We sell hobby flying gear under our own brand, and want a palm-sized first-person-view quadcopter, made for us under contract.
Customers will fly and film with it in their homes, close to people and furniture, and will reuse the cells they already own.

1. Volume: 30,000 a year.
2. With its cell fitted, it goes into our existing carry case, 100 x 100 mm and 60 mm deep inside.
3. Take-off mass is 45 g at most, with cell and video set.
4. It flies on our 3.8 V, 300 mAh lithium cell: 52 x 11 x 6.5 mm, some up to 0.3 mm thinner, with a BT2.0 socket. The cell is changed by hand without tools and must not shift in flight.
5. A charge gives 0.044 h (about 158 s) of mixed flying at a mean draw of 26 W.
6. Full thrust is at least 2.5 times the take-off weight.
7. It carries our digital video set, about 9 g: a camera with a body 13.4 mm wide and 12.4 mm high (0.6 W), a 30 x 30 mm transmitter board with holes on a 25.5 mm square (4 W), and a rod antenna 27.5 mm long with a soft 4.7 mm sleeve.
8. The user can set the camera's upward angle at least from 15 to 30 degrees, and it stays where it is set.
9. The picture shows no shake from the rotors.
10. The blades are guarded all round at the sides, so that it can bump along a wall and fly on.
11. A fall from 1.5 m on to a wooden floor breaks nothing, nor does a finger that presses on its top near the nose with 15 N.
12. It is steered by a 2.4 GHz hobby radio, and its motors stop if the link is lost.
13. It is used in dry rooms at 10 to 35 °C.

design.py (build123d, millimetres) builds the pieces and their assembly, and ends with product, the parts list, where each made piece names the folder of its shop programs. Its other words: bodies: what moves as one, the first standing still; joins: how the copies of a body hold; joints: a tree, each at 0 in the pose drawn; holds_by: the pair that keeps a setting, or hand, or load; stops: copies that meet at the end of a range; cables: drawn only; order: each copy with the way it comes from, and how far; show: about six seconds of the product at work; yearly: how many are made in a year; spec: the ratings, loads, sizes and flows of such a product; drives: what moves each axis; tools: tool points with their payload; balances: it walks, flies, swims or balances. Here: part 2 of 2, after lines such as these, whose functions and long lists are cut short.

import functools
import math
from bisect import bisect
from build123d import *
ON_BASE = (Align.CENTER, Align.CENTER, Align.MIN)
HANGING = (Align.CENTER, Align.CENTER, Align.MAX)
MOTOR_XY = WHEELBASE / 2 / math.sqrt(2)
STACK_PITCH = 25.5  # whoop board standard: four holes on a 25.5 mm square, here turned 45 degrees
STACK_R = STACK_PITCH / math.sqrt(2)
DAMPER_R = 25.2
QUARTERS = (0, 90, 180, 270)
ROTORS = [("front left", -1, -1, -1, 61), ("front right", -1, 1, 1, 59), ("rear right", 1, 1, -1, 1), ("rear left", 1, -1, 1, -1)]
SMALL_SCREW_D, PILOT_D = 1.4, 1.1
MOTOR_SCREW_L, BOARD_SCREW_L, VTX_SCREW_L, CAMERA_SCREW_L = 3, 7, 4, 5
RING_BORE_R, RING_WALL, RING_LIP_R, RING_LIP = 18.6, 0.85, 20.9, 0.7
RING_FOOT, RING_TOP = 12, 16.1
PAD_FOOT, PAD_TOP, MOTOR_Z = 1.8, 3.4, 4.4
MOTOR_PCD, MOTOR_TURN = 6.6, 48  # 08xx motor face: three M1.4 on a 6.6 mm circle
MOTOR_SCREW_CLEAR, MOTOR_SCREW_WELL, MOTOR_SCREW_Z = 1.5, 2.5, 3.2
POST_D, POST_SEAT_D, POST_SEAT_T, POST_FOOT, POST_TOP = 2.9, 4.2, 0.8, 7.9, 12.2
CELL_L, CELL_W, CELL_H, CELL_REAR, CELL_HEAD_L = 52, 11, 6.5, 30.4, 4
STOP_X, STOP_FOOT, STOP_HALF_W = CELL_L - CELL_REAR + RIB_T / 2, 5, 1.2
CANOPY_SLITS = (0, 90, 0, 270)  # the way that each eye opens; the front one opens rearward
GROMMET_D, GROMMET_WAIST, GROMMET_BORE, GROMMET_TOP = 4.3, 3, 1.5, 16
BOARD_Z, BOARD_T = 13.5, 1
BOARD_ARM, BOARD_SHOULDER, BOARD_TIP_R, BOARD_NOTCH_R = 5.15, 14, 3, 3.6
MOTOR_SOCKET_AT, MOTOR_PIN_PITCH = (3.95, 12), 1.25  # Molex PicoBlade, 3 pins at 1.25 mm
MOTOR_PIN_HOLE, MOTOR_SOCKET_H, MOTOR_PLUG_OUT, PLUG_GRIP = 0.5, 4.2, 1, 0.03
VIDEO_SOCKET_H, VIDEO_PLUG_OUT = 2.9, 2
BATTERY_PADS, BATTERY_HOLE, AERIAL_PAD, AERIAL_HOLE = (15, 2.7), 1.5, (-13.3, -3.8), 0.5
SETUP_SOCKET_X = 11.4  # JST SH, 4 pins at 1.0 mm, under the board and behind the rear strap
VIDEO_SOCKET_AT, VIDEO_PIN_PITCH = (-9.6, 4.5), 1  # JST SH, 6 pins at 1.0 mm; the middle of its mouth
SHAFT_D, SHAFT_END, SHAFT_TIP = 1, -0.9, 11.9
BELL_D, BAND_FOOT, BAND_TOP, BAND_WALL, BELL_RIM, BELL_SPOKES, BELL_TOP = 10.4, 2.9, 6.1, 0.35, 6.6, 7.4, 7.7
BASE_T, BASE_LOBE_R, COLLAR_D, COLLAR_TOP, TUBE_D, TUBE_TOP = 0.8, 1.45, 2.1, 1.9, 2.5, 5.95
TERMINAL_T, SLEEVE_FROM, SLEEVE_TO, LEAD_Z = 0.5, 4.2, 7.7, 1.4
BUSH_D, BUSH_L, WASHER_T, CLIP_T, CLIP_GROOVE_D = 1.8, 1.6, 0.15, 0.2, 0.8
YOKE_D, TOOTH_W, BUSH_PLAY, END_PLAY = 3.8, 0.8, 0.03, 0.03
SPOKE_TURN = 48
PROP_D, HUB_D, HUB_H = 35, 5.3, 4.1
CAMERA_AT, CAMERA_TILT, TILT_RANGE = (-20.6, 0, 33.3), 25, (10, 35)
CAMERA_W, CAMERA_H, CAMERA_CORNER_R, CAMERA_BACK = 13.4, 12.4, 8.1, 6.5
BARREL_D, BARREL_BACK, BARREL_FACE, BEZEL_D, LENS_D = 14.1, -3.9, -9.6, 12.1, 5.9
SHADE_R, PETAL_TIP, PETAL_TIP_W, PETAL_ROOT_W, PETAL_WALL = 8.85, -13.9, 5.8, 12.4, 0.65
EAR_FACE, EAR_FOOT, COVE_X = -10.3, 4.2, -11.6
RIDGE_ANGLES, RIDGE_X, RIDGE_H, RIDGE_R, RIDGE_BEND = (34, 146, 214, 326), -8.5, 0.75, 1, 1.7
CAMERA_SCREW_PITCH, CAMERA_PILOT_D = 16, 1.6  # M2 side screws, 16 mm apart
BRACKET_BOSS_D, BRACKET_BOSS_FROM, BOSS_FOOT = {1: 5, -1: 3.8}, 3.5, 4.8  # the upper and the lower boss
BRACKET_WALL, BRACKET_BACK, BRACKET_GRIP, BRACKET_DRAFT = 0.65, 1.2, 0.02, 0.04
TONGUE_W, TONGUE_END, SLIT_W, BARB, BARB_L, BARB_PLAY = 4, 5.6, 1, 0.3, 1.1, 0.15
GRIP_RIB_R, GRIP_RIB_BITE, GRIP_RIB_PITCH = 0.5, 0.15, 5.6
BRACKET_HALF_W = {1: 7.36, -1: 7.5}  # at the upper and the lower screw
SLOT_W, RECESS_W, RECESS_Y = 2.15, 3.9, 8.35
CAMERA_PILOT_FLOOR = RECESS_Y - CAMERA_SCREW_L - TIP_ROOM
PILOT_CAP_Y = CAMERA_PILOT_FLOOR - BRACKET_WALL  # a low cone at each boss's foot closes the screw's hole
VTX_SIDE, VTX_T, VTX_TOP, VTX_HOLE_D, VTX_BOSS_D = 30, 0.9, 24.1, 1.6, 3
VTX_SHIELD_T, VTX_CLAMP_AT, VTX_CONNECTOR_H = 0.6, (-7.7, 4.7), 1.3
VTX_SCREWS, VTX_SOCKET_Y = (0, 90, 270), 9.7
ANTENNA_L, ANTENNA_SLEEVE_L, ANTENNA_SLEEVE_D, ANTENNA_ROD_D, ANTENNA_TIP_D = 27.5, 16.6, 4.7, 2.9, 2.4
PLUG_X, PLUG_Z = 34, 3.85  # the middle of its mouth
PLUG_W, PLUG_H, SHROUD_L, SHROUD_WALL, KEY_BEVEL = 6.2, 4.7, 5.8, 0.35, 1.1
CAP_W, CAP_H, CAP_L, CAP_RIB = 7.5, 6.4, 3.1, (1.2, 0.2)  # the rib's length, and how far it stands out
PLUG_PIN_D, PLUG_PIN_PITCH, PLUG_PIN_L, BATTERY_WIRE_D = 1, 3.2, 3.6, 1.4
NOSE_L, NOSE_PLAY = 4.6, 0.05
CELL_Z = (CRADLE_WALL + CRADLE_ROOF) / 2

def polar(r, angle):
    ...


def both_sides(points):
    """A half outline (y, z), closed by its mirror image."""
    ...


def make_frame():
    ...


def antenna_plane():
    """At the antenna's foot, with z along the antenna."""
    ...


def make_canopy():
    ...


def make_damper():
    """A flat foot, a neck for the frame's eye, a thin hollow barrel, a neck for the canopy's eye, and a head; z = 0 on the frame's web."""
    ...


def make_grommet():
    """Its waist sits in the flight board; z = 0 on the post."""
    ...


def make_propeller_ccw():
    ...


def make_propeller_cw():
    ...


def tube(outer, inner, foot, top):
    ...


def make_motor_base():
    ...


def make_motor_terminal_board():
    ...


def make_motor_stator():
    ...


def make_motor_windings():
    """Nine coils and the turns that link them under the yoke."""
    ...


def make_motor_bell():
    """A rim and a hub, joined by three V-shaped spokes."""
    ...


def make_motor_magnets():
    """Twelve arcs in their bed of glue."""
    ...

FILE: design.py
def make_motor_shaft():
    groove = -2 * WASHER_T
    with BuildPart() as shaft:
        with Locations((0, 0, SHAFT_END)):
            Cylinder(SHAFT_D / 2, SHAFT_TIP - SHAFT_END, align=ON_BASE)
        chamfer(shaft.edges().filter_by(GeomType.CIRCLE), 0.1)
        add(tube(2 * SHAFT_D, CLIP_GROOVE_D, groove - CLIP_T, groove), mode=Mode.SUBTRACT)
    return shaft.part


def make_motor_clip():
    with BuildPart() as clip:
        add(tube(2, CLIP_GROOVE_D, -CLIP_T, 0))
        Box(2, 0.65, 1, align=(Align.MIN, Align.CENTER, Align.CENTER), mode=Mode.SUBTRACT)
    return clip.part


# ---------------------------------------------------------------- video unit


def camera_section(grip=0.0):
    """Of the camera's body, whose corners are arcs about the lens axis."""
    with BuildSketch(mode=Mode.PRIVATE) as section:
        Rectangle(CAMERA_W - 2 * grip, CAMERA_H)
        Circle(CAMERA_CORNER_R - grip, mode=Mode.INTERSECT)
    return section.sketch


def lens_shade():
    """An upper and a lower shell on the barrel. Each ends in a petal between two thick ears, and has two grip ridges."""
    barrel, bore = BARREL_D / 2, SHADE_R - PETAL_WALL
    with BuildPart(mode=Mode.PRIVATE) as shade:
        with BuildSketch(Plane.YZ.offset(BARREL_BACK)):
            Circle(SHADE_R)
        extrude(amount=PETAL_TIP - BARREL_BACK)
        for angle in RIDGE_ANGLES:
            with Locations(Rot(X=angle) * Pos(RIDGE_X, 0, SHADE_R + RIDGE_H - RIDGE_R - RIDGE_BEND) * Rot(Y=90)):
                Torus(RIDGE_BEND, RIDGE_R)
        # the petals rise from the bezel in a cove
        with BuildSketch():
            with BuildLine():
                Polyline((COVE_X, bore), (PETAL_TIP, bore), (PETAL_TIP, 0), (BARREL_BACK, 0), (BARREL_BACK, BEZEL_D / 2), (BARREL_FACE, BEZEL_D / 2), (BARREL_FACE, barrel), (EAR_FACE, barrel), (EAR_FACE, barrel + 0.3))
                TangentArc((COVE_X, bore), (EAR_FACE, barrel + 0.3), tangent=(1, 0))
            make_face()
        revolve(axis=Axis.X, mode=Mode.SUBTRACT)
        # the outline of petal and ears, seen from above
        with BuildSketch(Plane.XY.offset(EAR_FOOT), Plane.XY.offset(-EAR_FOOT - SHADE_R)) as plan:
            Polygon(*((x, y) for y, x in both_sides([(barrel + 0.05, BARREL_BACK), (barrel + 0.05, EAR_FACE), (PETAL_ROOT_W / 2, EAR_FACE), (PETAL_TIP_W / 2, PETAL_TIP)])), align=None)
        extrude(amount=SHADE_R, dir=(0, 0, 1), mode=Mode.INTERSECT)
    return shade.part


def make_camera():
    """Body, round barrel with its bezel, and petal shade; bought."""
    with BuildPart() as camera:
        with BuildSketch(Plane.YZ.offset(BARREL_BACK)):
            add(camera_section())
        extrude(amount=CAMERA_BACK - BARREL_BACK)
        chamfer(camera.faces().sort_by(Axis.X)[-1].edges(), 0.35)
        # a notch in each side takes the bracket's barb
        with Locations(*((TONGUE_END + BARB_PLAY, side * CAMERA_W / 2, 0) for side in (1, -1))):
            Box(BARB_L + 2 * BARB_PLAY, 2 * (BARB + BARB_PLAY), TONGUE_W + 2 * BARB_PLAY, align=(Align.MAX, Align.CENTER, Align.CENTER), mode=Mode.SUBTRACT)
        with BuildSketch():
            with BuildLine():
                rim, eye = (BARREL_FACE + 0.4, BEZEL_D / 2), (BARREL_FACE - 0.4, LENS_D / 2)
                Polyline(eye, (BARREL_FACE + 1.2, LENS_D / 2), (BARREL_FACE + 1.2, 0), (BARREL_BACK, 0), (BARREL_BACK, BARREL_D / 2), (BARREL_FACE, BARREL_D / 2), (BARREL_FACE, BEZEL_D / 2), rim)
                TangentArc(eye, rim, tangent=(0.1, 1))
            make_face()
        revolve(axis=Axis.X)
        add(lens_shade())
    return camera.part


def make_camera_lens():
    with BuildPart() as lens:
        with BuildSketch():
            with BuildLine():
                Polyline((BARREL_FACE - 0.4, LENS_D / 2), (BARREL_FACE + 1.2, LENS_D / 2), (BARREL_FACE + 1.2, 0), (BARREL_FACE - 1, 0))
                TangentArc((BARREL_FACE - 1, 0), (BARREL_FACE - 0.4, LENS_D / 2), tangent=(0, 1))
            make_face()
        revolve(axis=Axis.X)
    return lens.part


def bracket_bore():
    """It grips the camera's sides and corners, and arches over its top and bottom between the bosses, so that the wall stays thin there."""
    with BuildSketch(mode=Mode.PRIVATE) as bore:
        Rectangle(2 * PILOT_CAP_Y - 0.2, 2 * CAMERA_CORNER_R)
        Circle(CAMERA_CORNER_R - BRACKET_GRIP, mode=Mode.INTERSECT)
        add(camera_section(BRACKET_GRIP))
        # two ribs above and two below spring the sleeve and draw its sides in, so that it still grips when the nylon has swollen
        with GridLocations(GRIP_RIB_PITCH, CAMERA_H + 2 * (GRIP_RIB_R - GRIP_RIB_BITE), 2, 2):
            Circle(GRIP_RIB_R, mode=Mode.SUBTRACT)
    return bore.sketch


def make_camera_bracket():
    """A smooth sleeve that runs on flush from the camera's shade, with two screw bosses a side.
    The shade stops on its front face, and two barbed tongues behind the cheeks snap into the camera's sides."""
    inner = CAMERA_W / 2 - BRACKET_GRIP
    outer = inner + BRACKET_WALL
    with BuildPart() as bracket:
        with BuildSketch():
            Polygon((BARREL_BACK, 0), (BARREL_BACK, SHADE_R), (0, SHADE_R + BRACKET_DRAFT), (BRACKET_BACK, SHADE_R + BRACKET_DRAFT / 2), (BRACKET_BACK, 0), align=None)
        revolve(axis=Axis.X)
        Box(2 * CAMERA_BACK, 2 * outer, 3 * SHADE_R, mode=Mode.INTERSECT)
        for side, half_w in BRACKET_HALF_W.items():
            with BuildSketch(Plane.XZ.offset(-BRACKET_BOSS_FROM), Plane.XZ.offset(half_w)), Locations((0, side * CAMERA_SCREW_PITCH / 2)):
                Circle(BRACKET_BOSS_D[side] / 2)
                Rectangle(BRACKET_BOSS_D[side], CAMERA_SCREW_PITCH / 2 - BOSS_FOOT, align=(Align.CENTER, Align.MAX if side > 0 else Align.MIN))
            extrude(amount=BRACKET_BOSS_FROM - half_w)
            with Locations(*(Pos(Z=side * CAMERA_SCREW_PITCH / 2) * Rot(X=-90 * way) for way in (1, -1))):
                with Locations((0, 0, PILOT_CAP_Y)):
                    Cone(CAMERA_PILOT_D / 2 + 0.2, CAMERA_PILOT_D / 2 + 1, BRACKET_BOSS_FROM - PILOT_CAP_Y, align=ON_BASE)
                with Locations((0, 0, CAMERA_PILOT_FLOOR)):
                    Cylinder(CAMERA_PILOT_D / 2, half_w, align=ON_BASE, mode=Mode.SUBTRACT)
        with BuildSketch(Plane.YZ):
            add(bracket_bore())
        extrude(amount=CAMERA_BACK, both=True, mode=Mode.SUBTRACT)
        # each tongue stands between two slits
        with Locations(*((0, 0, side * (TONGUE_W + SLIT_W) / 2) for side in (1, -1))):
            Box(CAMERA_BACK, 3 * outer, SLIT_W, align=(Align.MIN, Align.CENTER, Align.CENTER), mode=Mode.SUBTRACT)
        with BuildSketch():
            Polygon((BRACKET_BACK, outer), (BRACKET_BACK, inner), (TONGUE_END - BARB_L, inner), (TONGUE_END - 0.3, inner - BARB), (TONGUE_END, inner - BARB), (TONGUE_END, outer), align=None)
            mirror(about=Plane.XZ)
        extrude(amount=TONGUE_W / 2, both=True)
    return bracket.part


def transmitter_connectors():
    """Where the camera's and the antenna's connectors stand on the board."""
    with BuildSketch(mode=Mode.PRIVATE) as block, Locations((VTX_CLAMP_AT[0] + 0.9, VTX_CLAMP_AT[1])):
        Rectangle(7, 6.2)
    return block.sketch


def make_transmitter_board():
    """Bought; z = 0 on its upper face, its sides along x and y."""
    with BuildPart() as board:
        with BuildSketch():
            RectangleRounded(VTX_SIDE, VTX_SIDE, (VTX_SIDE - STACK_PITCH) / 2)
            with GridLocations(STACK_PITCH, STACK_PITCH, 2, 2):
                Circle(VTX_HOLE_D / 2, mode=Mode.SUBTRACT)
        extrude(amount=-VTX_T)
        extrude(transmitter_connectors(), VTX_CONNECTOR_H)
    return board.part


def make_transmitter_upper_shield():
    with BuildPart() as shield:
        with BuildSketch():
            Rectangle(VTX_SIDE - 1.4, VTX_SIDE - 1.4)
            with GridLocations(VTX_SIDE, VTX_SIDE, 2, 2):
                RectangleRounded(9.6, 9.6, 1, mode=Mode.SUBTRACT)
            add(transmitter_connectors(), mode=Mode.SUBTRACT)
        extrude(amount=VTX_SHIELD_T)
    return shield.part


def make_transmitter_lower_shield():
    with BuildPart() as shield:
        with BuildSketch(Plane.XY.offset(-VTX_T)), Locations((0, -3.5)):
            RectangleRounded(20, 15.5, 1)
        extrude(amount=-2.6)
    return shield.part


def make_transmitter_clamp():
    """The plate that holds down the antenna's and the camera's connectors."""
    with BuildPart() as clamp:
        with BuildSketch(Plane.XY.offset(VTX_SHIELD_T)), Locations(VTX_CLAMP_AT):
            RectangleRounded(6, 7, 0.6)
        extrude(amount=0.9)
        fillet(clamp.faces().sort_by(Axis.Z)[-1].edges(), 0.3)
        extrude(transmitter_connectors(), VTX_CONNECTOR_H, mode=Mode.SUBTRACT)
    return clamp.part


def make_antenna():
    sleeve = ANTENNA_SLEEVE_D / 2
    with BuildPart() as antenna:
        with BuildSketch(Plane.XZ) as outline:
            shoulder, neck = (sleeve, ANTENNA_SLEEVE_L), (ANTENNA_ROD_D / 2, ANTENNA_SLEEVE_L + 1.8)
            Polygon((0, 0), (sleeve - 0.4, 0), (sleeve, 0.6), shoulder, neck, (ANTENNA_TIP_D / 2, ANTENNA_L), (0, ANTENNA_L), align=None)
            for corner, radius in ((shoulder, 3), (neck, 2.5), ((ANTENNA_TIP_D / 2, ANTENNA_L), 0.3)):
                fillet(outline.vertices().sort_by_distance(corner)[0], radius)
        revolve(axis=Axis.Z)
    return antenna.part


# ---------------------------------------------------------------- flight board, connectors and cell


def board_outline():
    """A cross with a round end at each screw and a deep notch at each ring."""
    with BuildSketch(mode=Mode.PRIVATE) as outline:
        with BuildLine():
            for angle in QUARTERS:
                points = [Rot(Z=angle) * Vertex(x, y, 0) for x, y in ((BOARD_ARM, -BOARD_ARM), (BOARD_SHOULDER, -BOARD_ARM), (STACK_R + 1.5, -2.6), (STACK_R + BOARD_TIP_R, 0),
                                                                     (STACK_R + 1.5, 2.6), (BOARD_SHOULDER, BOARD_ARM), (BOARD_ARM, BOARD_ARM))]
                Polyline(*points[:3])
                ThreePointArc(*points[2:5])
                Polyline(*points[4:])
        make_face()
        fillet(outline.vertices().sort_by_distance((0, 0))[:4], BOARD_NOTCH_R)
    return outline.sketch


def motor_pins(side_x, side_y):
    return [(side_x * MOTOR_SOCKET_AT[0], side_y * (MOTOR_SOCKET_AT[1] + k * MOTOR_PIN_PITCH)) for k in (-1, 0, 1)]


def make_flight_board():
    with BuildPart() as board:
        with BuildSketch():
            add(board_outline())
            with PolarLocations(STACK_R, 4):
                Circle(GROMMET_WAIST / 2, mode=Mode.SUBTRACT)
            with Locations(*(pin for _, sx, sy, _, _ in ROTORS for pin in motor_pins(sx, sy))):
                Circle(MOTOR_PIN_HOLE / 2, mode=Mode.SUBTRACT)
            with Locations(*((BATTERY_PADS[0], side * BATTERY_PADS[1]) for side in (1, -1))):
                Circle(BATTERY_HOLE / 2, mode=Mode.SUBTRACT)
            with Locations(AERIAL_PAD):
                Circle(AERIAL_HOLE / 2, mode=Mode.SUBTRACT)
        extrude(amount=BOARD_T)
    return board.part


def make_motor_socket():
    """It hangs from z = 0 with its pins along y, nearer to its +x side, which keys the plug."""
    with BuildPart() as socket:
        with Locations((-0.45, 0, 0)):
            Box(3.2, 5.5, MOTOR_SOCKET_H, align=HANGING)
        with Locations((-0.45, 0, -1)):
            Box(2.2, 4.3, MOTOR_SOCKET_H, align=HANGING, mode=Mode.SUBTRACT)
        with Locations((0, 0, BOARD_T + 1.1)), GridLocations(0, MOTOR_PIN_PITCH, 1, 3):
            Cylinder(0.2, BOARD_T + 4.4, align=HANGING)
    return socket.part


def make_motor_plug():
    with BuildPart() as plug:
        with Locations((-0.45, 0, -1)):
            Box(2.2 + PLUG_GRIP, 4.3 + PLUG_GRIP, MOTOR_SOCKET_H - 1, align=HANGING)
        chamfer(plug.faces().sort_by(Axis.Z)[-1].edges(), 0.3)
        with Locations((-0.45, 0, -MOTOR_SOCKET_H)):
            Box(2.8, 5, MOTOR_PLUG_OUT, align=HANGING)
        with GridLocations(0, MOTOR_PIN_PITCH, 1, 3):
            Cylinder(0.2, MOTOR_SOCKET_H - 0.5, align=HANGING, mode=Mode.SUBTRACT)
    return plug.part


def make_video_socket():
    """It lies on z = 0 with its mouth at y = 0, open to +y."""
    with BuildPart() as socket:
        Box(8, 4.25, VIDEO_SOCKET_H, align=(Align.CENTER, Align.MAX, Align.MIN))
        with Locations((0, 0, VIDEO_SOCKET_H / 2 + 0.15)):
            Box(6.4, 3, 1.8, align=(Align.CENTER, Align.MAX, Align.CENTER), mode=Mode.SUBTRACT)
    return socket.part


def make_video_plug():
    with BuildPart() as plug:
        with Locations((0, 0, VIDEO_SOCKET_H / 2 + 0.15)):
            Box(6.4 + PLUG_GRIP, 3, 1.8 + PLUG_GRIP, align=(Align.CENTER, Align.MAX, Align.CENTER))
            chamfer(plug.faces().sort_by(Axis.Y)[0].edges(), 0.3)
            Box(7, VIDEO_PLUG_OUT, 2.8, align=(Align.CENTER, Align.MIN, Align.CENTER))
    return plug.part


def make_setup_socket():
    """It hangs from z = 0 with its pins along y and its mouth downward; the mouth lies off centre, which keys the plug."""
    with BuildPart() as socket:
        Box(VIDEO_SOCKET_H, 6, 4.25, align=HANGING)
        with Locations((-0.15, 0, -1.25)):
            Box(1.8, 4.4, 3, align=HANGING, mode=Mode.SUBTRACT)
    return socket.part


def make_cell():
    """The pouch, with the sleeved head that narrows to its socket; its rear end at x = 0."""
    with BuildPart() as cell:
        with BuildSketch(Plane.YZ.offset(-CELL_HEAD_L)):
            RectangleRounded(CELL_W, CELL_H, 1.3)
        with BuildSketch(Plane.YZ), Locations((0, PLUG_Z - CELL_Z)):
            RectangleRounded(PLUG_W + 0.4, PLUG_H + 0.4, 0.6)
        loft()
        extrude(cell.faces().sort_by(Axis.X)[0], CELL_L - CELL_HEAD_L)
        chamfer(cell.faces().sort_by(Axis.X)[0].edges(), 0.8)
    return cell.part


def plug_outline(inset=0.0):
    """The two upper corners are bevelled, so that the plug fits one way only."""
    with BuildSketch(mode=Mode.PRIVATE) as outline:
        Rectangle(PLUG_W - 2 * inset, PLUG_H - 2 * inset)
        chamfer(outline.vertices().group_by(Axis.Y)[-1], KEY_BEVEL - inset * (2 - math.sqrt(2)))
    return outline.sketch


def make_cell_socket():
    """Its nose enters the plug's shroud before the pins touch; x = 0 at the plug's mouth."""
    with BuildPart() as socket:
        with BuildSketch(Plane.YZ.offset(CELL_REAR - PLUG_X)):
            add(plug_outline(SHROUD_WALL + NOSE_PLAY))
        extrude(amount=PLUG_X + NOSE_L - CELL_REAR)
        chamfer(socket.faces().sort_by(Axis.X)[-1].edges(), 0.3)
        with BuildSketch(Plane.YZ.offset(NOSE_L)), GridLocations(PLUG_PIN_PITCH, 0, 2, 1):
            Circle((PLUG_PIN_D - PLUG_GRIP) / 2)
        extrude(amount=-PLUG_PIN_L - 0.3, mode=Mode.SUBTRACT)
    return socket.part


def make_battery_plug():
    """A thin keyed shroud round two pins, and behind it a wider, taller cap over the solder joints, with a rib to pull it by; x = 0 at its mouth."""
    rib_l, rib_h = CAP_RIB
    with BuildPart() as plug:
        with BuildSketch(Plane.YZ):
            add(plug_outline())
        extrude(amount=SHROUD_L)
        for length, inset in ((rib_l, 0), (CAP_L, rib_h)):
            with BuildSketch(Plane.YZ.offset(SHROUD_L)), Locations((0, (CAP_H - PLUG_H) / 2 - 0.1)):
                RectangleRounded(CAP_W - 2 * inset, CAP_H, 0.3)
            extrude(amount=length)
        chamfer(plug.faces().sort_by(Axis.X)[-1].edges(), 0.25)
        with BuildSketch(Plane.YZ):
            add(plug_outline(SHROUD_WALL))
        extrude(amount=NOSE_L, mode=Mode.SUBTRACT)
        with BuildSketch(Plane.YZ.offset(NOSE_L)), GridLocations(PLUG_PIN_PITCH, 0, 2, 1):
            Circle(PLUG_PIN_D / 2)
        extrude(amount=-PLUG_PIN_L)
        chamfer(plug.edges().filter_by_position(Axis.X, NOSE_L - PLUG_PIN_L - 0.01, NOSE_L - PLUG_PIN_L + 0.01), 0.2)
    return plug.part


# ---------------------------------------------------------------- screws: the head bears on z = 0


def make_cross_screw(length, head_d, head_h, washer_d=0.0):
    with BuildPart() as screw:
        Cylinder(head_d / 2, head_h, align=ON_BASE)
        fillet(screw.edges().group_by(Axis.Z)[-1], head_h * 0.55)
        if washer_d:
            Cylinder(washer_d / 2, 0.3, align=ON_BASE)
        with Locations((0, 0, head_h)), PolarLocations(0, 2, 0, 180):
            Box(1.4, 0.35, head_h * 0.7, align=HANGING, mode=Mode.SUBTRACT)
        Cylinder(SMALL_SCREW_D / 2, length, align=HANGING)
        chamfer(screw.edges().group_by(Axis.Z)[0], 0.2)
    return screw.part


def make_camera_screw():
    """M2 button head with a hexagon socket."""
    with BuildPart() as screw:
        with BuildSketch(Plane.XZ):
            with BuildLine():
                Polyline((0.9, 1.2), (0, 1.2), (0, -CAMERA_SCREW_L), (0.75, -CAMERA_SCREW_L), (1, 0.25 - CAMERA_SCREW_L), (1, 0), (1.72, 0), (1.72, 0.3))
                RadiusArc((1.72, 0.3), (0.9, 1.2), -1.6)
            make_face()
        revolve(axis=Axis.Z)
        with BuildSketch(Plane.XY.offset(1.2)):
            RegularPolygon(0.65, 6, major_radius=False)
        extrude(amount=-0.85, mode=Mode.SUBTRACT)
    return screw.part


# ---------------------------------------------------------------- places


def motor_place(side_x, side_y):
    return Pos(side_x * MOTOR_XY, side_y * MOTOR_XY, MOTOR_Z) * Rot(Z=math.degrees(math.atan2(side_y * polar(1, MOTOR_TURN)[1], side_x * polar(1, MOTOR_TURN)[0])))


MOTORS = [motor_place(sx, sy) for _, sx, sy, _, _ in ROTORS]
BELLS = [Pos(sx * MOTOR_XY, sy * MOTOR_XY, MOTOR_Z) * Rot(Z=blade - way * SPOKE_TURN) for _, sx, sy, way, blade in ROTORS]
PROPELLERS = {turn: [Pos(sx * MOTOR_XY, sy * MOTOR_XY, MOTOR_Z + BELL_TOP) * Rot(Z=blade) for _, sx, sy, way, blade in ROTORS if way == turn] for turn in (1, -1)}
MOTOR_SOCKETS = [Pos(sx * MOTOR_SOCKET_AT[0], sy * MOTOR_SOCKET_AT[1], BOARD_Z) * Rot(Z=90 - 90 * sx) for _, sx, sy, _, _ in ROTORS]
CAMERA = Pos(CAMERA_AT) * Rot(Y=CAMERA_TILT)
VTX = Pos(0, 0, VTX_TOP) * Rot(Z=45)
VIDEO_SOCKETS = [Pos(*VIDEO_SOCKET_AT, BOARD_Z + BOARD_T), VTX * Pos(0, VTX_SOCKET_Y, -VTX_T) * Rot(Y=180)]
CELL, PLUG = Pos(CELL_REAR, 0, CELL_Z), Pos(PLUG_X, 0, PLUG_Z)

if __name__ == "__main__":
    base, terminals, stator, windings = make_motor_base(), make_motor_terminal_board(), make_motor_stator(), make_motor_windings()
    bell, magnets, shaft, clip = make_motor_bell(), make_motor_magnets(), make_motor_shaft(), make_motor_clip()
    band = tube(BELL_D, BELL_D - 2 * BAND_WALL, BAND_FOOT, BAND_TOP)
    bush, washer = tube(BUSH_D, SHAFT_D + BUSH_PLAY, 0, BUSH_L), tube(BUSH_D + 0.2, SHAFT_D + BUSH_PLAY, 0, WASHER_T)
    damper, grommet, propeller_cw = make_damper(), make_grommet(), make_propeller_cw()

    motor_socket, motor_plug, video_socket, video_plug = make_motor_socket(), make_motor_plug(), make_video_socket(), make_video_plug()
    motor_screw, board_screw = make_cross_screw(MOTOR_SCREW_L, 2.3, 0.7), make_cross_screw(BOARD_SCREW_L, 2.3, 1, 3.2)
    vtx_screw, camera_screw = make_cross_screw(VTX_SCREW_L, 2.6, 0.8), make_camera_screw()
    assembly = Compound(children=[
        Location() * make_frame(),  # Frame-1
        *[place * base for place in MOTORS],  # Motor base
        *[place * terminals for place in MOTORS],  # Motor terminal board
        *[place * stator for place in MOTORS],  # Motor stator
        *[place * windings for place in MOTORS],  # Motor windings
        *[place * Pos(Z=z) * bush for place in MOTORS for z in (0, TUBE_TOP - BUSH_L)],  # Motor bush
        *[place * Pos(Z=z) * washer for place in MOTORS for z in (-WASHER_T, TUBE_TOP)],  # Motor plastic washer
        *[place * Pos(Z=z) * washer for place in BELLS for z in (-2 * WASHER_T, TUBE_TOP + WASHER_T + END_PLAY)],  # Motor brass washer
        *[place * bell for place in BELLS],  # Motor bell
        *[place * band for place in BELLS],  # Motor flux ring
        *[place * magnets for place in BELLS],  # Motor magnets
        *[place * shaft for place in BELLS],  # Motor shaft
        *[place * Pos(Z=-2 * WASHER_T) * clip for place in BELLS],  # Motor clip
        *[place * Pos(*polar(MOTOR_PCD / 2, angle), MOTOR_SCREW_Z - MOTOR_Z) * Rot(X=180) * motor_screw for place in MOTORS for angle in (0, 120, 240)],  # Motor screw
        *[place * propeller_cw for place in PROPELLERS[-1]],  # Propeller CW
        *[place * make_propeller_ccw() for place in PROPELLERS[1]],  # Propeller CCW
        Pos(Z=BOARD_Z) * make_flight_board(),  # Flight board-1
        *[Pos(*polar(STACK_R, angle), POST_TOP) * grommet for angle in QUARTERS],  # Grommet
        *[Pos(*polar(STACK_R, angle), GROMMET_TOP) * board_screw for angle in QUARTERS],  # Board screw
        *[place * motor_socket for place in MOTOR_SOCKETS],  # Motor socket
        *[place * motor_plug for place in MOTOR_SOCKETS],  # Motor plug
        VIDEO_SOCKETS[0] * video_socket,  # Video socket-1
        Pos(SETUP_SOCKET_X, 0, BOARD_Z) * make_setup_socket(),  # Setup socket-1
        *[place * video_plug for place in VIDEO_SOCKETS],  # Video plug
        *[Pos(*polar(DAMPER_R, angle), RING_TOP) * damper for angle in QUARTERS],  # Damper
        Location() * make_canopy(),  # Canopy-1
        CAMERA * make_camera(),  # Camera-1
        CAMERA * make_camera_lens(),  # Camera lens-1
        CAMERA * make_camera_bracket(),  # Camera bracket-1
        *[CAMERA * Pos(0, way * RECESS_Y, side * CAMERA_SCREW_PITCH / 2) * Rot(X=-90 * way) * camera_screw for way in (-1, 1) for side in (1, -1)],  # Camera screw
        VTX * make_transmitter_board(),  # Transmitter board-1
        VTX * make_transmitter_upper_shield(),  # Transmitter upper shield-1
        VTX * make_transmitter_lower_shield(),  # Transmitter lower shield-1
        VTX * make_transmitter_clamp(),  # Transmitter clamp-1
        VIDEO_SOCKETS[1] * video_socket,  # Transmitter socket-1
        *[Pos(*polar(STACK_R, angle), VTX_TOP - VTX_T) * Rot(X=180) * vtx_screw for angle in VTX_SCREWS],  # Transmitter screw
        antenna_plane().location * make_antenna(),  # Antenna-1
        CELL * make_cell(),  # Cell-1
        PLUG * make_cell_socket(),  # Cell socket-1
        PLUG * make_battery_plug(),  # Battery plug-1
    ])


# ---------------------------------------------------------------- product


def copies(name, count):
    return [f"{name}-{k}" for k in range(1, count + 1)]


def fixed_parts(n):
    """The copies of motor n that stand still."""
    return [*(f"Motor {part}-{n}" for part in ("base", "terminal board", "stator", "windings")),
            *(f"Motor {part}-{2 * n - k}" for part in ("bush", "plastic washer") for k in (1, 0))]


def turning_parts(n):
    return [*(f"Motor {part}-{n}" for part in ("bell", "flux ring", "magnets", "shaft", "clip")), *(f"Motor brass washer-{2 * n - k}" for k in (1, 0))]


def propeller_of(n):
    way = ROTORS[n - 1][3]
    return f"Propeller {'CCW' if way > 0 else 'CW'}-{sum(rotor[3] == way for rotor in ROTORS[:n])}"


def along(place, point, way, body="frame"):
    """A cable's point and direction, given in a piece's own coordinates."""
    start = (place * Pos(point)).position
    return [body, [round(v, 2) for v in start], [round(v, 3) for v in ((place * Pos(Vector(point) + way)).position - start).normalized()]]


def motor_wires():
    wires = []
    for (_, sx, sy, _, _), motor in zip(ROTORS, MOTORS):
        for k, (x, y) in zip((-1, 0, 1), motor_pins(sx, sy)):
            wires.append({"d": 0.85, "finish": "black rubber", "through": [
                along(motor, (-SLEEVE_TO, k * 0.95 * sx * sy, LEAD_Z), (-1, 0, 0)),
                ["frame", [sx * (12.5 - 0.3 * k), sy * (14.6 + 1.05 * k), 5.6], [-sx, -0.5 * sy, -0.1]],
                ["frame", [x + sx * 3.2, y + sy * 0.5, 5.1], [-sx, -0.3 * sy, 0]],
                ["frame", [x, y, BOARD_Z - MOTOR_SOCKET_H - MOTOR_PLUG_OUT], [0, 0, 1]]]})
    return wires


def battery_wires():
    """Each bows out beside the cell, so that the plug can be drawn off, and runs back over the cell's head and the plug's shroud into its cap."""
    bow = [((16.1, 5.2, 8.4), (0.55, 0.75, -0.65)), ((21.8, 8.1, 7), (1, 0, 0.15)), ((28.4, 4.1, 8.4), (1, -1, -0.2))]
    end = [((PLUG_X + x, PLUG_PIN_PITCH / 2 + out, PLUG_Z + (PLUG_H + BATTERY_WIRE_D) / 2 + 0.05), (1, -out / 2, 0)) for x, out in ((2, 0.3), (SHROUD_L, 0))]
    return [{"d": BATTERY_WIRE_D, "finish": colour, "through": [
        ["frame", [x, side * y, z], [u, side * v, w]] for (x, y, z), (u, v, w) in [((*BATTERY_PADS, BOARD_Z), (0, 0, -1)), *bow, *end]]}
        for side, colour in ((-1, "#2a6fd6 plastic"), (1, "white plastic"))]


def video_wires():
    """Pin 1 to pin 1. The twisted lead lies in a loop between the two boards, long enough to be plugged while the canopy is held clear."""
    loop = [((-7.5, 11.3, 16.3), (0.6, 1, -0.1)), ((1.7, 8.2, 17.7), (-0.05, -1, -0.15)), ((0.4, -0.5, 18.2), (-0.55, -1, 0.35)),
            ((-7.5, -3, 18.9), (-1, 0.2, -0.4)), ((-15.1, 1, 19.3), (-0.5, 1, 0.3)), ((-15.6, 7, 20.9), (0.45, 1, 0.35))]
    wires = []
    for k, colour in enumerate(("red", "black", "white", "grey", "brown", "yellow")):
        pin = ((2.5 - k) * VIDEO_PIN_PITCH, VIDEO_PLUG_OUT, VIDEO_SOCKET_H / 2 + 0.15)
        strand = [along(Plane(point, x_dir=(way[1], -way[0], 0), z_dir=way).location, (*polar(0.65, 60 * (k - 1) + 72 * twist), 0), (0, 0, 1)) for twist, (point, way) in enumerate(loop)]
        wires.append({"d": 0.55, "finish": f"{colour} plastic", "through": [along(VIDEO_SOCKETS[0], pin, (0, 1, 0)), *strand, along(VIDEO_SOCKETS[1], pin, (0, -1, 0))]})
    return wires


MOTOR = "brushless outrunner motor 0802, 19500 KV, 3.8 V 4 A, shaft 1"
PROPELLER = "three-blade whoop propeller 35 mm for a 1 mm shaft"
CAMERA_UNIT = "digital FPV camera with wide lens, 0.6 W"
TRANSMITTER = "digital video transmitter 30 x 30, 3.7 to 13.2 V, 4 W"
BATTERY = "lithium polymer pouch cell 1S 3.8 V, 300 mAh 75C, with BT2.0 socket"
RPM = 45000  # at full throttle, where each rotor lifts 30 to 36 g and asks 1.4 mN m; it hovers at 23000 to 25000
TAKE_OFF_GRAMS = 36.8
ROTOR_NAMES = [f"{rotor[0]} rotor" for rotor in ROTORS]


def screw(name, finish, grams, d, pitch, length):
    return {"bought": name, "material": "bolt steel 23MnB4", "finish": finish, "grams": grams, "threads": [{"male": True, "d": d, "pitch": pitch, "from": [0, 0, 0], "to": [0, 0, -length]}]}


def spin(turns):
    """Each rotor's angle after so many turns in its own sense."""
    return {name: 360 * rotor[3] * n for name, rotor, n in zip(ROTOR_NAMES, ROTORS, turns)}


product = {
    "name": "Brushless whoop FPV quadcopter",
    "yearly": 30000,
    "pieces": {
        "Frame": {"folder": "frame", "material": "PP", "finish": "#808080 plastic"},
        "Canopy": {"folder": "canopy", "material": "PP", "finish": "#1eb4ea plastic"},
        "Camera bracket": {"folder": "camera_bracket", "material": "PA6", "finish": "black plastic"},
        "Damper": {"folder": "damper", "material": "silicone", "finish": "black rubber"},
        "Grommet": {"folder": "grommet", "material": "silicone", "finish": "#c4c4c4 rubber"},
        "Flight board": {"folder": "flight_board", "material": "FR4", "finish": "black plastic"},
        "Propeller CW": {"bought": f"{PROPELLER}, clockwise", "material": "PC", "finish": "clear", "grams": 0.24},
        "Propeller CCW": {"bought": f"{PROPELLER}, anticlockwise", "material": "PC", "finish": "clear", "grams": 0.24},
        "Motor base": {"bought": MOTOR, "material": "aluminium 7075-T6", "finish": "#2aa9dd paint", "grams": 0.15, "threads": [
            {"male": False, "d": SMALL_SCREW_D, "pitch": 0.3, "from": [*polar(MOTOR_PCD / 2, angle), 0], "to": [*polar(MOTOR_PCD / 2, angle), COLLAR_TOP]} for angle in (0, 120, 240)]},
        "Motor terminal board": {"bought": MOTOR, "material": "FR4", "finish": "black plastic", "grams": 0.06},
        "Motor stator": {"bought": MOTOR, "material": "electrical steel M270-35A", "finish": "dark grey paint", "grams": 0.42},
        "Motor windings": {"bought": MOTOR, "material": "copper", "finish": "copper", "grams": 0.33},
        "Motor bush": {"bought": MOTOR, "material": "sintered bronze", "finish": "bronze", "grams": 0.02},
        "Motor plastic washer": {"bought": MOTOR, "material": "PTFE", "finish": "white plastic", "grams": 0.001},
        "Motor brass washer": {"bought": MOTOR, "material": "brass C260", "finish": "brass", "grams": 0.003},
        "Motor bell": {"bought": MOTOR, "material": "aluminium 7075-T6", "finish": "#2aa9dd paint", "grams": 0.11},
        "Motor flux ring": {"bought": MOTOR, "material": "steel DC01", "finish": "stainless steel", "grams": 0.28},
        "Motor magnets": {"bought": MOTOR, "material": "neodymium", "finish": "stainless steel", "grams": 0.32},
        "Motor shaft": {"bought": MOTOR, "material": "stainless steel 420", "finish": "stainless steel", "grams": 0.08},
        "Motor clip": {"bought": MOTOR, "material": "spring steel", "finish": "blackened steel", "grams": 0.003},
        "Motor screw": screw("cross-head screw M1.4 x 3 with thread-locking patch", "blackened steel", 0.05, SMALL_SCREW_D, 0.3, MOTOR_SCREW_L),
        "Board screw": screw("washer-head cross self-tapping screw 1.4 x 7", "zinc steel", 0.12, SMALL_SCREW_D, -0.45, BOARD_SCREW_L),
        "Transmitter screw": screw("cross-head self-tapping screw 1.4 x 4", "zinc steel", 0.07, SMALL_SCREW_D, -0.45, VTX_SCREW_L),
        "Camera screw": screw("button head socket screw M2 x 5, thread-forming", "blackened steel", 0.16, 2, -0.4, CAMERA_SCREW_L),
        "Motor socket": {"bought": "PicoBlade header 53047-0310, 3 pins, 1.25 mm", "material": "PA6", "finish": "ivory plastic", "grams": 0.08},
        "Motor plug": {"bought": "PicoBlade plug 51021-0300, 3 pins, 1.25 mm", "material": "PA6", "finish": "ivory plastic", "grams": 0.05},
        "Video socket": {"bought": "JST SH socket SM06B-SRSS, 6 pins, 1.0 mm", "material": "PA6", "finish": "ivory plastic", "grams": 0.1},
        "Setup socket": {"bought": "JST SH socket BM04B-SRSS, 4 pins, 1.0 mm", "material": "PA6", "finish": "ivory plastic", "grams": 0.08},
        "Video plug": {"bought": "JST SH plug SHR-06V, 6 pins, 1.0 mm", "material": "PA6", "finish": "ivory plastic", "grams": 0.08},
        "Camera": {"bought": CAMERA_UNIT, "material": "PC", "finish": "#262626 plastic", "grams": 3},
        "Camera lens": {"bought": CAMERA_UNIT, "material": "glass", "finish": "#343c46 paint", "grams": 0.1},
        "Transmitter board": {"bought": TRANSMITTER, "material": "FR4", "finish": "#55553c plastic", "grams": 2.6},
        "Transmitter upper shield": {"bought": TRANSMITTER, "material": "nickel silver", "finish": "black paint", "grams": 1},
        "Transmitter lower shield": {"bought": TRANSMITTER, "material": "nickel silver", "finish": "black paint", "grams": 1.3},
        "Transmitter clamp": {"bought": TRANSMITTER, "material": "stainless steel 304", "finish": "stainless steel", "grams": 0.1},
        "Transmitter socket": {"bought": TRANSMITTER, "material": "PA6", "finish": "ivory plastic", "grams": 0.1},
        "Antenna": {"bought": "sleeve dipole antenna 5.8 GHz with U.FL lead", "material": "TPE", "finish": "#2b2b2b plastic", "grams": 0.7},
        "Cell": {"bought": BATTERY, "material": "aluminium foil pouch", "finish": "#d2d2d2 plastic", "grams": 7.9},
        "Cell socket": {"bought": BATTERY, "material": "PA6", "finish": "white plastic", "grams": 0.4},
        "Battery plug": {"bought": "BT2.0 plug, 9 A, 15 A peak", "material": "PA6", "finish": "white plastic", "grams": 0.35},
    },
    "bodies": {
        "frame": ["Frame-1"],
        **{name: [*turning_parts(n), propeller_of(n)] for n, name in enumerate(ROTOR_NAMES, 1)},
        "camera": ["Camera-1", "Camera lens-1", "Camera bracket-1", *copies("Camera screw", 4)],
    },
    "joins": [
        *([propeller_of(n), f"Motor shaft-{n}", "press"] for n in (1, 2, 3, 4)),
        *([socket, "Flight board-1", "solder"] for socket in [*copies("Motor socket", 4), "Video socket-1", "Setup socket-1"]),
        # plugs hold by their sprung contacts and friction latches, and pull out by hand
        *([f"Motor plug-{n}", f"Motor socket-{n}", "press"] for n in (1, 2, 3, 4)),
        ["Video plug-1", "Video socket-1", "press"], ["Video plug-2", "Transmitter socket-1", "press"], ["Battery plug-1", "Cell socket-1", "press"],
        # the rubber mounts are stretched and pulled through their holes
        *([grommet, "Flight board-1", "snap"] for grommet in copies("Grommet", 4)),
        *([damper, eye, "snap"] for damper in copies("Damper", 4) for eye in ("Frame-1", "Canopy-1")),
        ["Camera-1", "Camera bracket-1", "snap"], ["Antenna-1", "Canopy-1", "press"],
        ["Camera lens-1", "Camera-1", "glue"], ["Cell socket-1", "Cell-1", "solder"],
        ["Cell-1", "Frame-1", "clamp"],  # the cradle's bowed straps and bars are drawn as moulded, closer than the cell
    ],
    "joints": [
        *({"name": name, "type": "hinge", "on": "frame", "moves": name, "at": [sx * MOTOR_XY, sy * MOTOR_XY, MOTOR_Z + TUBE_TOP / 2], "axis": [0, 0, 1]}
          for name, (_, sx, sy, _, _) in zip(ROTOR_NAMES, ROTORS)),
        {"name": "camera tilt", "type": "hinge", "on": "frame", "moves": "camera", "at": list(CAMERA_AT), "axis": [0, 1, 0],
         "range": [limit - CAMERA_TILT for limit in TILT_RANGE], "holds_by": ["Camera screw-1", "Canopy-1"]},  # all four screws guide, clamp and stop it
    ],
    "stops": [{"joint": "camera tilt", "at": limit - CAMERA_TILT, "between": ["Camera screw-1", "Canopy-1"]} for limit in TILT_RANGE],
    # 0.49 mN m an ampere: 3 A steady and 4 A for seconds
    "drives": [{"joint": name, "by": [f"Motor stator-{n}", f"Motor magnets-{n}"], "rated": 0.0015, "peak": 0.002, "speed": RPM * 6, "brake": False} for n, name in enumerate(ROTOR_NAMES, 1)],
    "tools": [{"on": "Camera-1", "at": along(CAMERA, (BARREL_FACE, 0, 0), (-1, 0, 0))[1], "payload_kg": 0}],  # it carries nothing but its own video unit
    "balances": True,
    # Supply rails
    #   cell 3.8 V (4.35 full): BT2.0 plug, two 22 AWG wires, 15 A fuse, 1 milliohm shunt; 6.8 A mean, and 15 A for seconds,
    #     to which the controller holds it by the shunt's reading: 4 A for any one motor, 3.3 A for all four at once
    #   5 V, 1.1 A: TPS61022 step-up converter on the flight board, with a Schottky diode beside its rectifier; transmitter and camera take 0.9 A of it through a 1.75 A fuse
    #   3.3 V, 0.2 A: TLV75533 regulator for flight controller, gyroscope, current amplifier and receiver; it runs on the 5 V rail,
    #     on the USB lead alone (the setup socket, reached from below with the cell out), or on the cell if the 5 V rail is shorted
    # Each motor: its own EFM8BB51 and three 12 A half bridges on the flight board, by three 28 AWG wires and a keyed plug.
    #   The plug's pins bear 2 A for good; they carry 1.2 A in the hover, and up to 4 A for seconds.
    #   It has no encoder and no brake: the controller reads the back-EMF, and slows the rotor through the lower switches.
    #   Its DShot line runs through a resistor to a pin of the flight controller that bears the cell's voltage.
    # Gyroscope (SPI), cell voltage and current (ADC) and the receiver (UART) lie on the flight board; the receiver has a wire aerial.
    # All six processors take their firmware on the finished board, through probe pads.
    # Transmitter: six-wire lead with 5 V, ground, serial data and SBUS. Camera and antenna: a coaxial lead each to the transmitter.
    # Like all of its class, the cell has no protection board and no cut-off, which would stop the motors in the air: the controller
    #   calls for the landing at 3.3 V
    # Stop: there is no button. Disarming by radio or the loss of the link stops all four motors, and the plug parts the cell.
    "cables": [
        *motor_wires(), *battery_wires(), *video_wires(),
        # the camera's and the antenna's leads lie in a loop each, so that the transmitter can be connected before it is screwed in
        {"d": 1.1, "finish": "black rubber", "through": [
            along(CAMERA, (CAMERA_BACK, -2.5, 1), (1, 0, 0), "camera"), ["frame", [-1, -4.5, 27], [1, 0, -0.15]], ["frame", [4.5, 1, 26.2], [0, 1, -0.05]], ["frame", [0, 5.5, 25.8], [-1, 0, -0.05]],
            along(VTX, (VTX_CLAMP_AT[0] + 4.4, VTX_CLAMP_AT[1] + 1.5, VTX_SHIELD_T + 0.6), (-1, 0, 0))]},
        {"d": 0.8, "finish": "black rubber", "through": [
            along(antenna_plane().location, (0, 0, 0), (0, 0, -1)), ["frame", [-6, 4.4, 28.5], [-0.1, 1, 0]], ["frame", [-2.1, 8.8, 28.6], [1, 0, -0.05]], ["frame", [1.1, 4.7, 27.3], [-0.2, -1, -0.4]],
            along(VTX, (VTX_CLAMP_AT[0] + 4.4, VTX_CLAMP_AT[1] - 2, VTX_SHIELD_T + 0.5), (-1, 0, 0))]},
        # the receiver's quarter-wave aerial is threaded over the front rib and the cell's stop, and is tucked under the left ring's lip and behind the front bridge, clear of cell and board
        {"d": 0.5, "finish": "black rubber", "through": [
            ["frame", [*AERIAL_PAD, BOARD_Z], [0, 0, -1]], ["frame", [-15.2, -3.6, 11.3], [-1, 0.15, 0]], ["frame", [-STACK_R, -3, 12.8], [-1, 0.2, 0.4]], ["frame", [-STOP_X, -2.9, 12.6], [-1, -0.3, -0.2]],
            ["frame", [-32, -6.3, 13], [-1, -0.4, 0.1]], ["frame", [-34.9, -4.3, 13.7], [0.15, 1, 0.1]], ["frame", [-34.5, 1, 13.8], [0, 1, 0]]]},
    ],
    "order": [
        {"put": ["Frame-1"]},
        *({"put": fixed_parts(n) + turning_parts(n), "from": [0, 0, 1], "travel": 20} for n in (1, 2, 3, 4)),
        {"put": copies("Motor screw", 12), "from": [0, 0, -1], "travel": 8},
        {"group": "flight controller", "steps": [
            {"put": ["Flight board-1"]},
            {"put": [*copies("Motor socket", 4), "Setup socket-1"], "from": [0, 0, -1], "travel": 6},
            {"put": ["Video socket-1"], "from": [0, 0, 1], "travel": 5},
            {"put": ["Video plug-1"], "from": [0, 1, 0], "travel": 6},  # this end stays with the board; the lead is parted at the transmitter
            {"put": copies("Grommet", 4), "from": [0, 0, 1], "travel": 6}]},
        {"put": ["@flight controller"], "from": [0, 0, 1], "travel": 15},
        {"put": copies("Board screw", 4), "from": [0, 0, 1], "travel": 12},
        {"put": copies("Motor plug", 4), "from": [0, 0, -1], "travel": 12},
        {"group": "camera", "steps": [
            {"put": ["Camera bracket-1"]},
            {"put": ["Camera-1", "Camera lens-1"], "from": along(CAMERA, (0, 0, 0), (-1, 0, 0))[2], "travel": 12}]},
        {"group": "top", "steps": [
            {"put": ["Canopy-1"]},
            # each damper is held by its barrel, and its neck is pushed sideways through the eye's slit
            *({"put": [damper], "from": [round(v) for v in (*polar(1, angle), 0)], "travel": 7} for damper, angle in zip(copies("Damper", 4), CANOPY_SLITS)),
            {"put": ["@camera"], "from": along(CAMERA, (0, 0, 0), (-1, 0, 0))[2], "travel": 25},
            {"put": ["Camera screw-1", "Camera screw-2"], "from": [0, -1, 0], "travel": 8},
            {"put": ["Camera screw-3", "Camera screw-4"], "from": [0, 1, 0], "travel": 8},
            {"put": ["Antenna-1"], "from": list(antenna_plane().z_dir), "travel": 20},
            {"put": [f"Transmitter {part}-1" for part in ("board", "upper shield", "lower shield", "clamp", "socket")], "from": [0, 0, -1], "travel": 12},
            {"put": copies("Transmitter screw", 3), "from": [0, 0, -1], "travel": 8},
            {"put": ["Video plug-2"], "from": [-1, 1, 0], "travel": 5}]},  # with the top held over the frame, on the lead's loop
        # each damper's soft foot is tucked edgewise through the slit of the frame's eye, and drawn through from below
        {"put": ["@top"], "from": [0, 0, 1], "travel": 20},
        # each propeller is pressed on with its motor's pad backed from below
        *({"put": [propeller_of(n)], "path": [[0, 0, HUB_H + 0.6], [sx * 20, sy * 20, 8]]} for n, (_, sx, sy, _, _) in enumerate(ROTORS, 1)),
        {"put": ["Cell-1", "Cell socket-1"], "from": [1, 0, 0], "travel": 70},
        {"put": ["Battery plug-1"], "from": [1, 0, 0], "travel": NOSE_L + 0.4},
    ],
    "show": [
        {"move": {"camera tilt": TILT_RANGE[0] - CAMERA_TILT}, "seconds": 0.7},
        {"move": {"camera tilt": TILT_RANGE[1] - CAMERA_TILT}, "seconds": 0.8},
        {"move": {"camera tilt": 0, **spin((1, 1, 1, 1))}, "seconds": 1},
        {"move": spin((4, 4, 4, 4)), "seconds": 1.2, "steady": True},
        {"move": spin((6, 6, 7, 7)), "seconds": 1, "steady": True},
        {"move": spin((9, 8, 10, 9)), "seconds": 1, "steady": True},
        {"move": spin((10, 9, 11, 10)), "seconds": 0.8},
    ],
    "spec": {"size": [2 * (MOTOR_XY + RING_LIP_R), 2 * (MOTOR_XY + RING_LIP_R), 47], "grams": TAKE_OFF_GRAMS, "volts": 3.8, "watts": 26, "run_hours": 0.044,
             # full thrust, and a finger that presses the canopy on to its dampers
             "loads": [*({"on": propeller_of(n), "newtons": 0.4, "way": [0, 0, 1], "at": [sx * MOTOR_XY, sy * MOTOR_XY, RING_TOP]} for n, (_, sx, sy, _, _) in enumerate(ROTORS, 1)),
                       {"on": "Canopy-1", "newtons": 15, "way": [0, 0, -1], "at": [-15, 0, 44.9]}]},
}
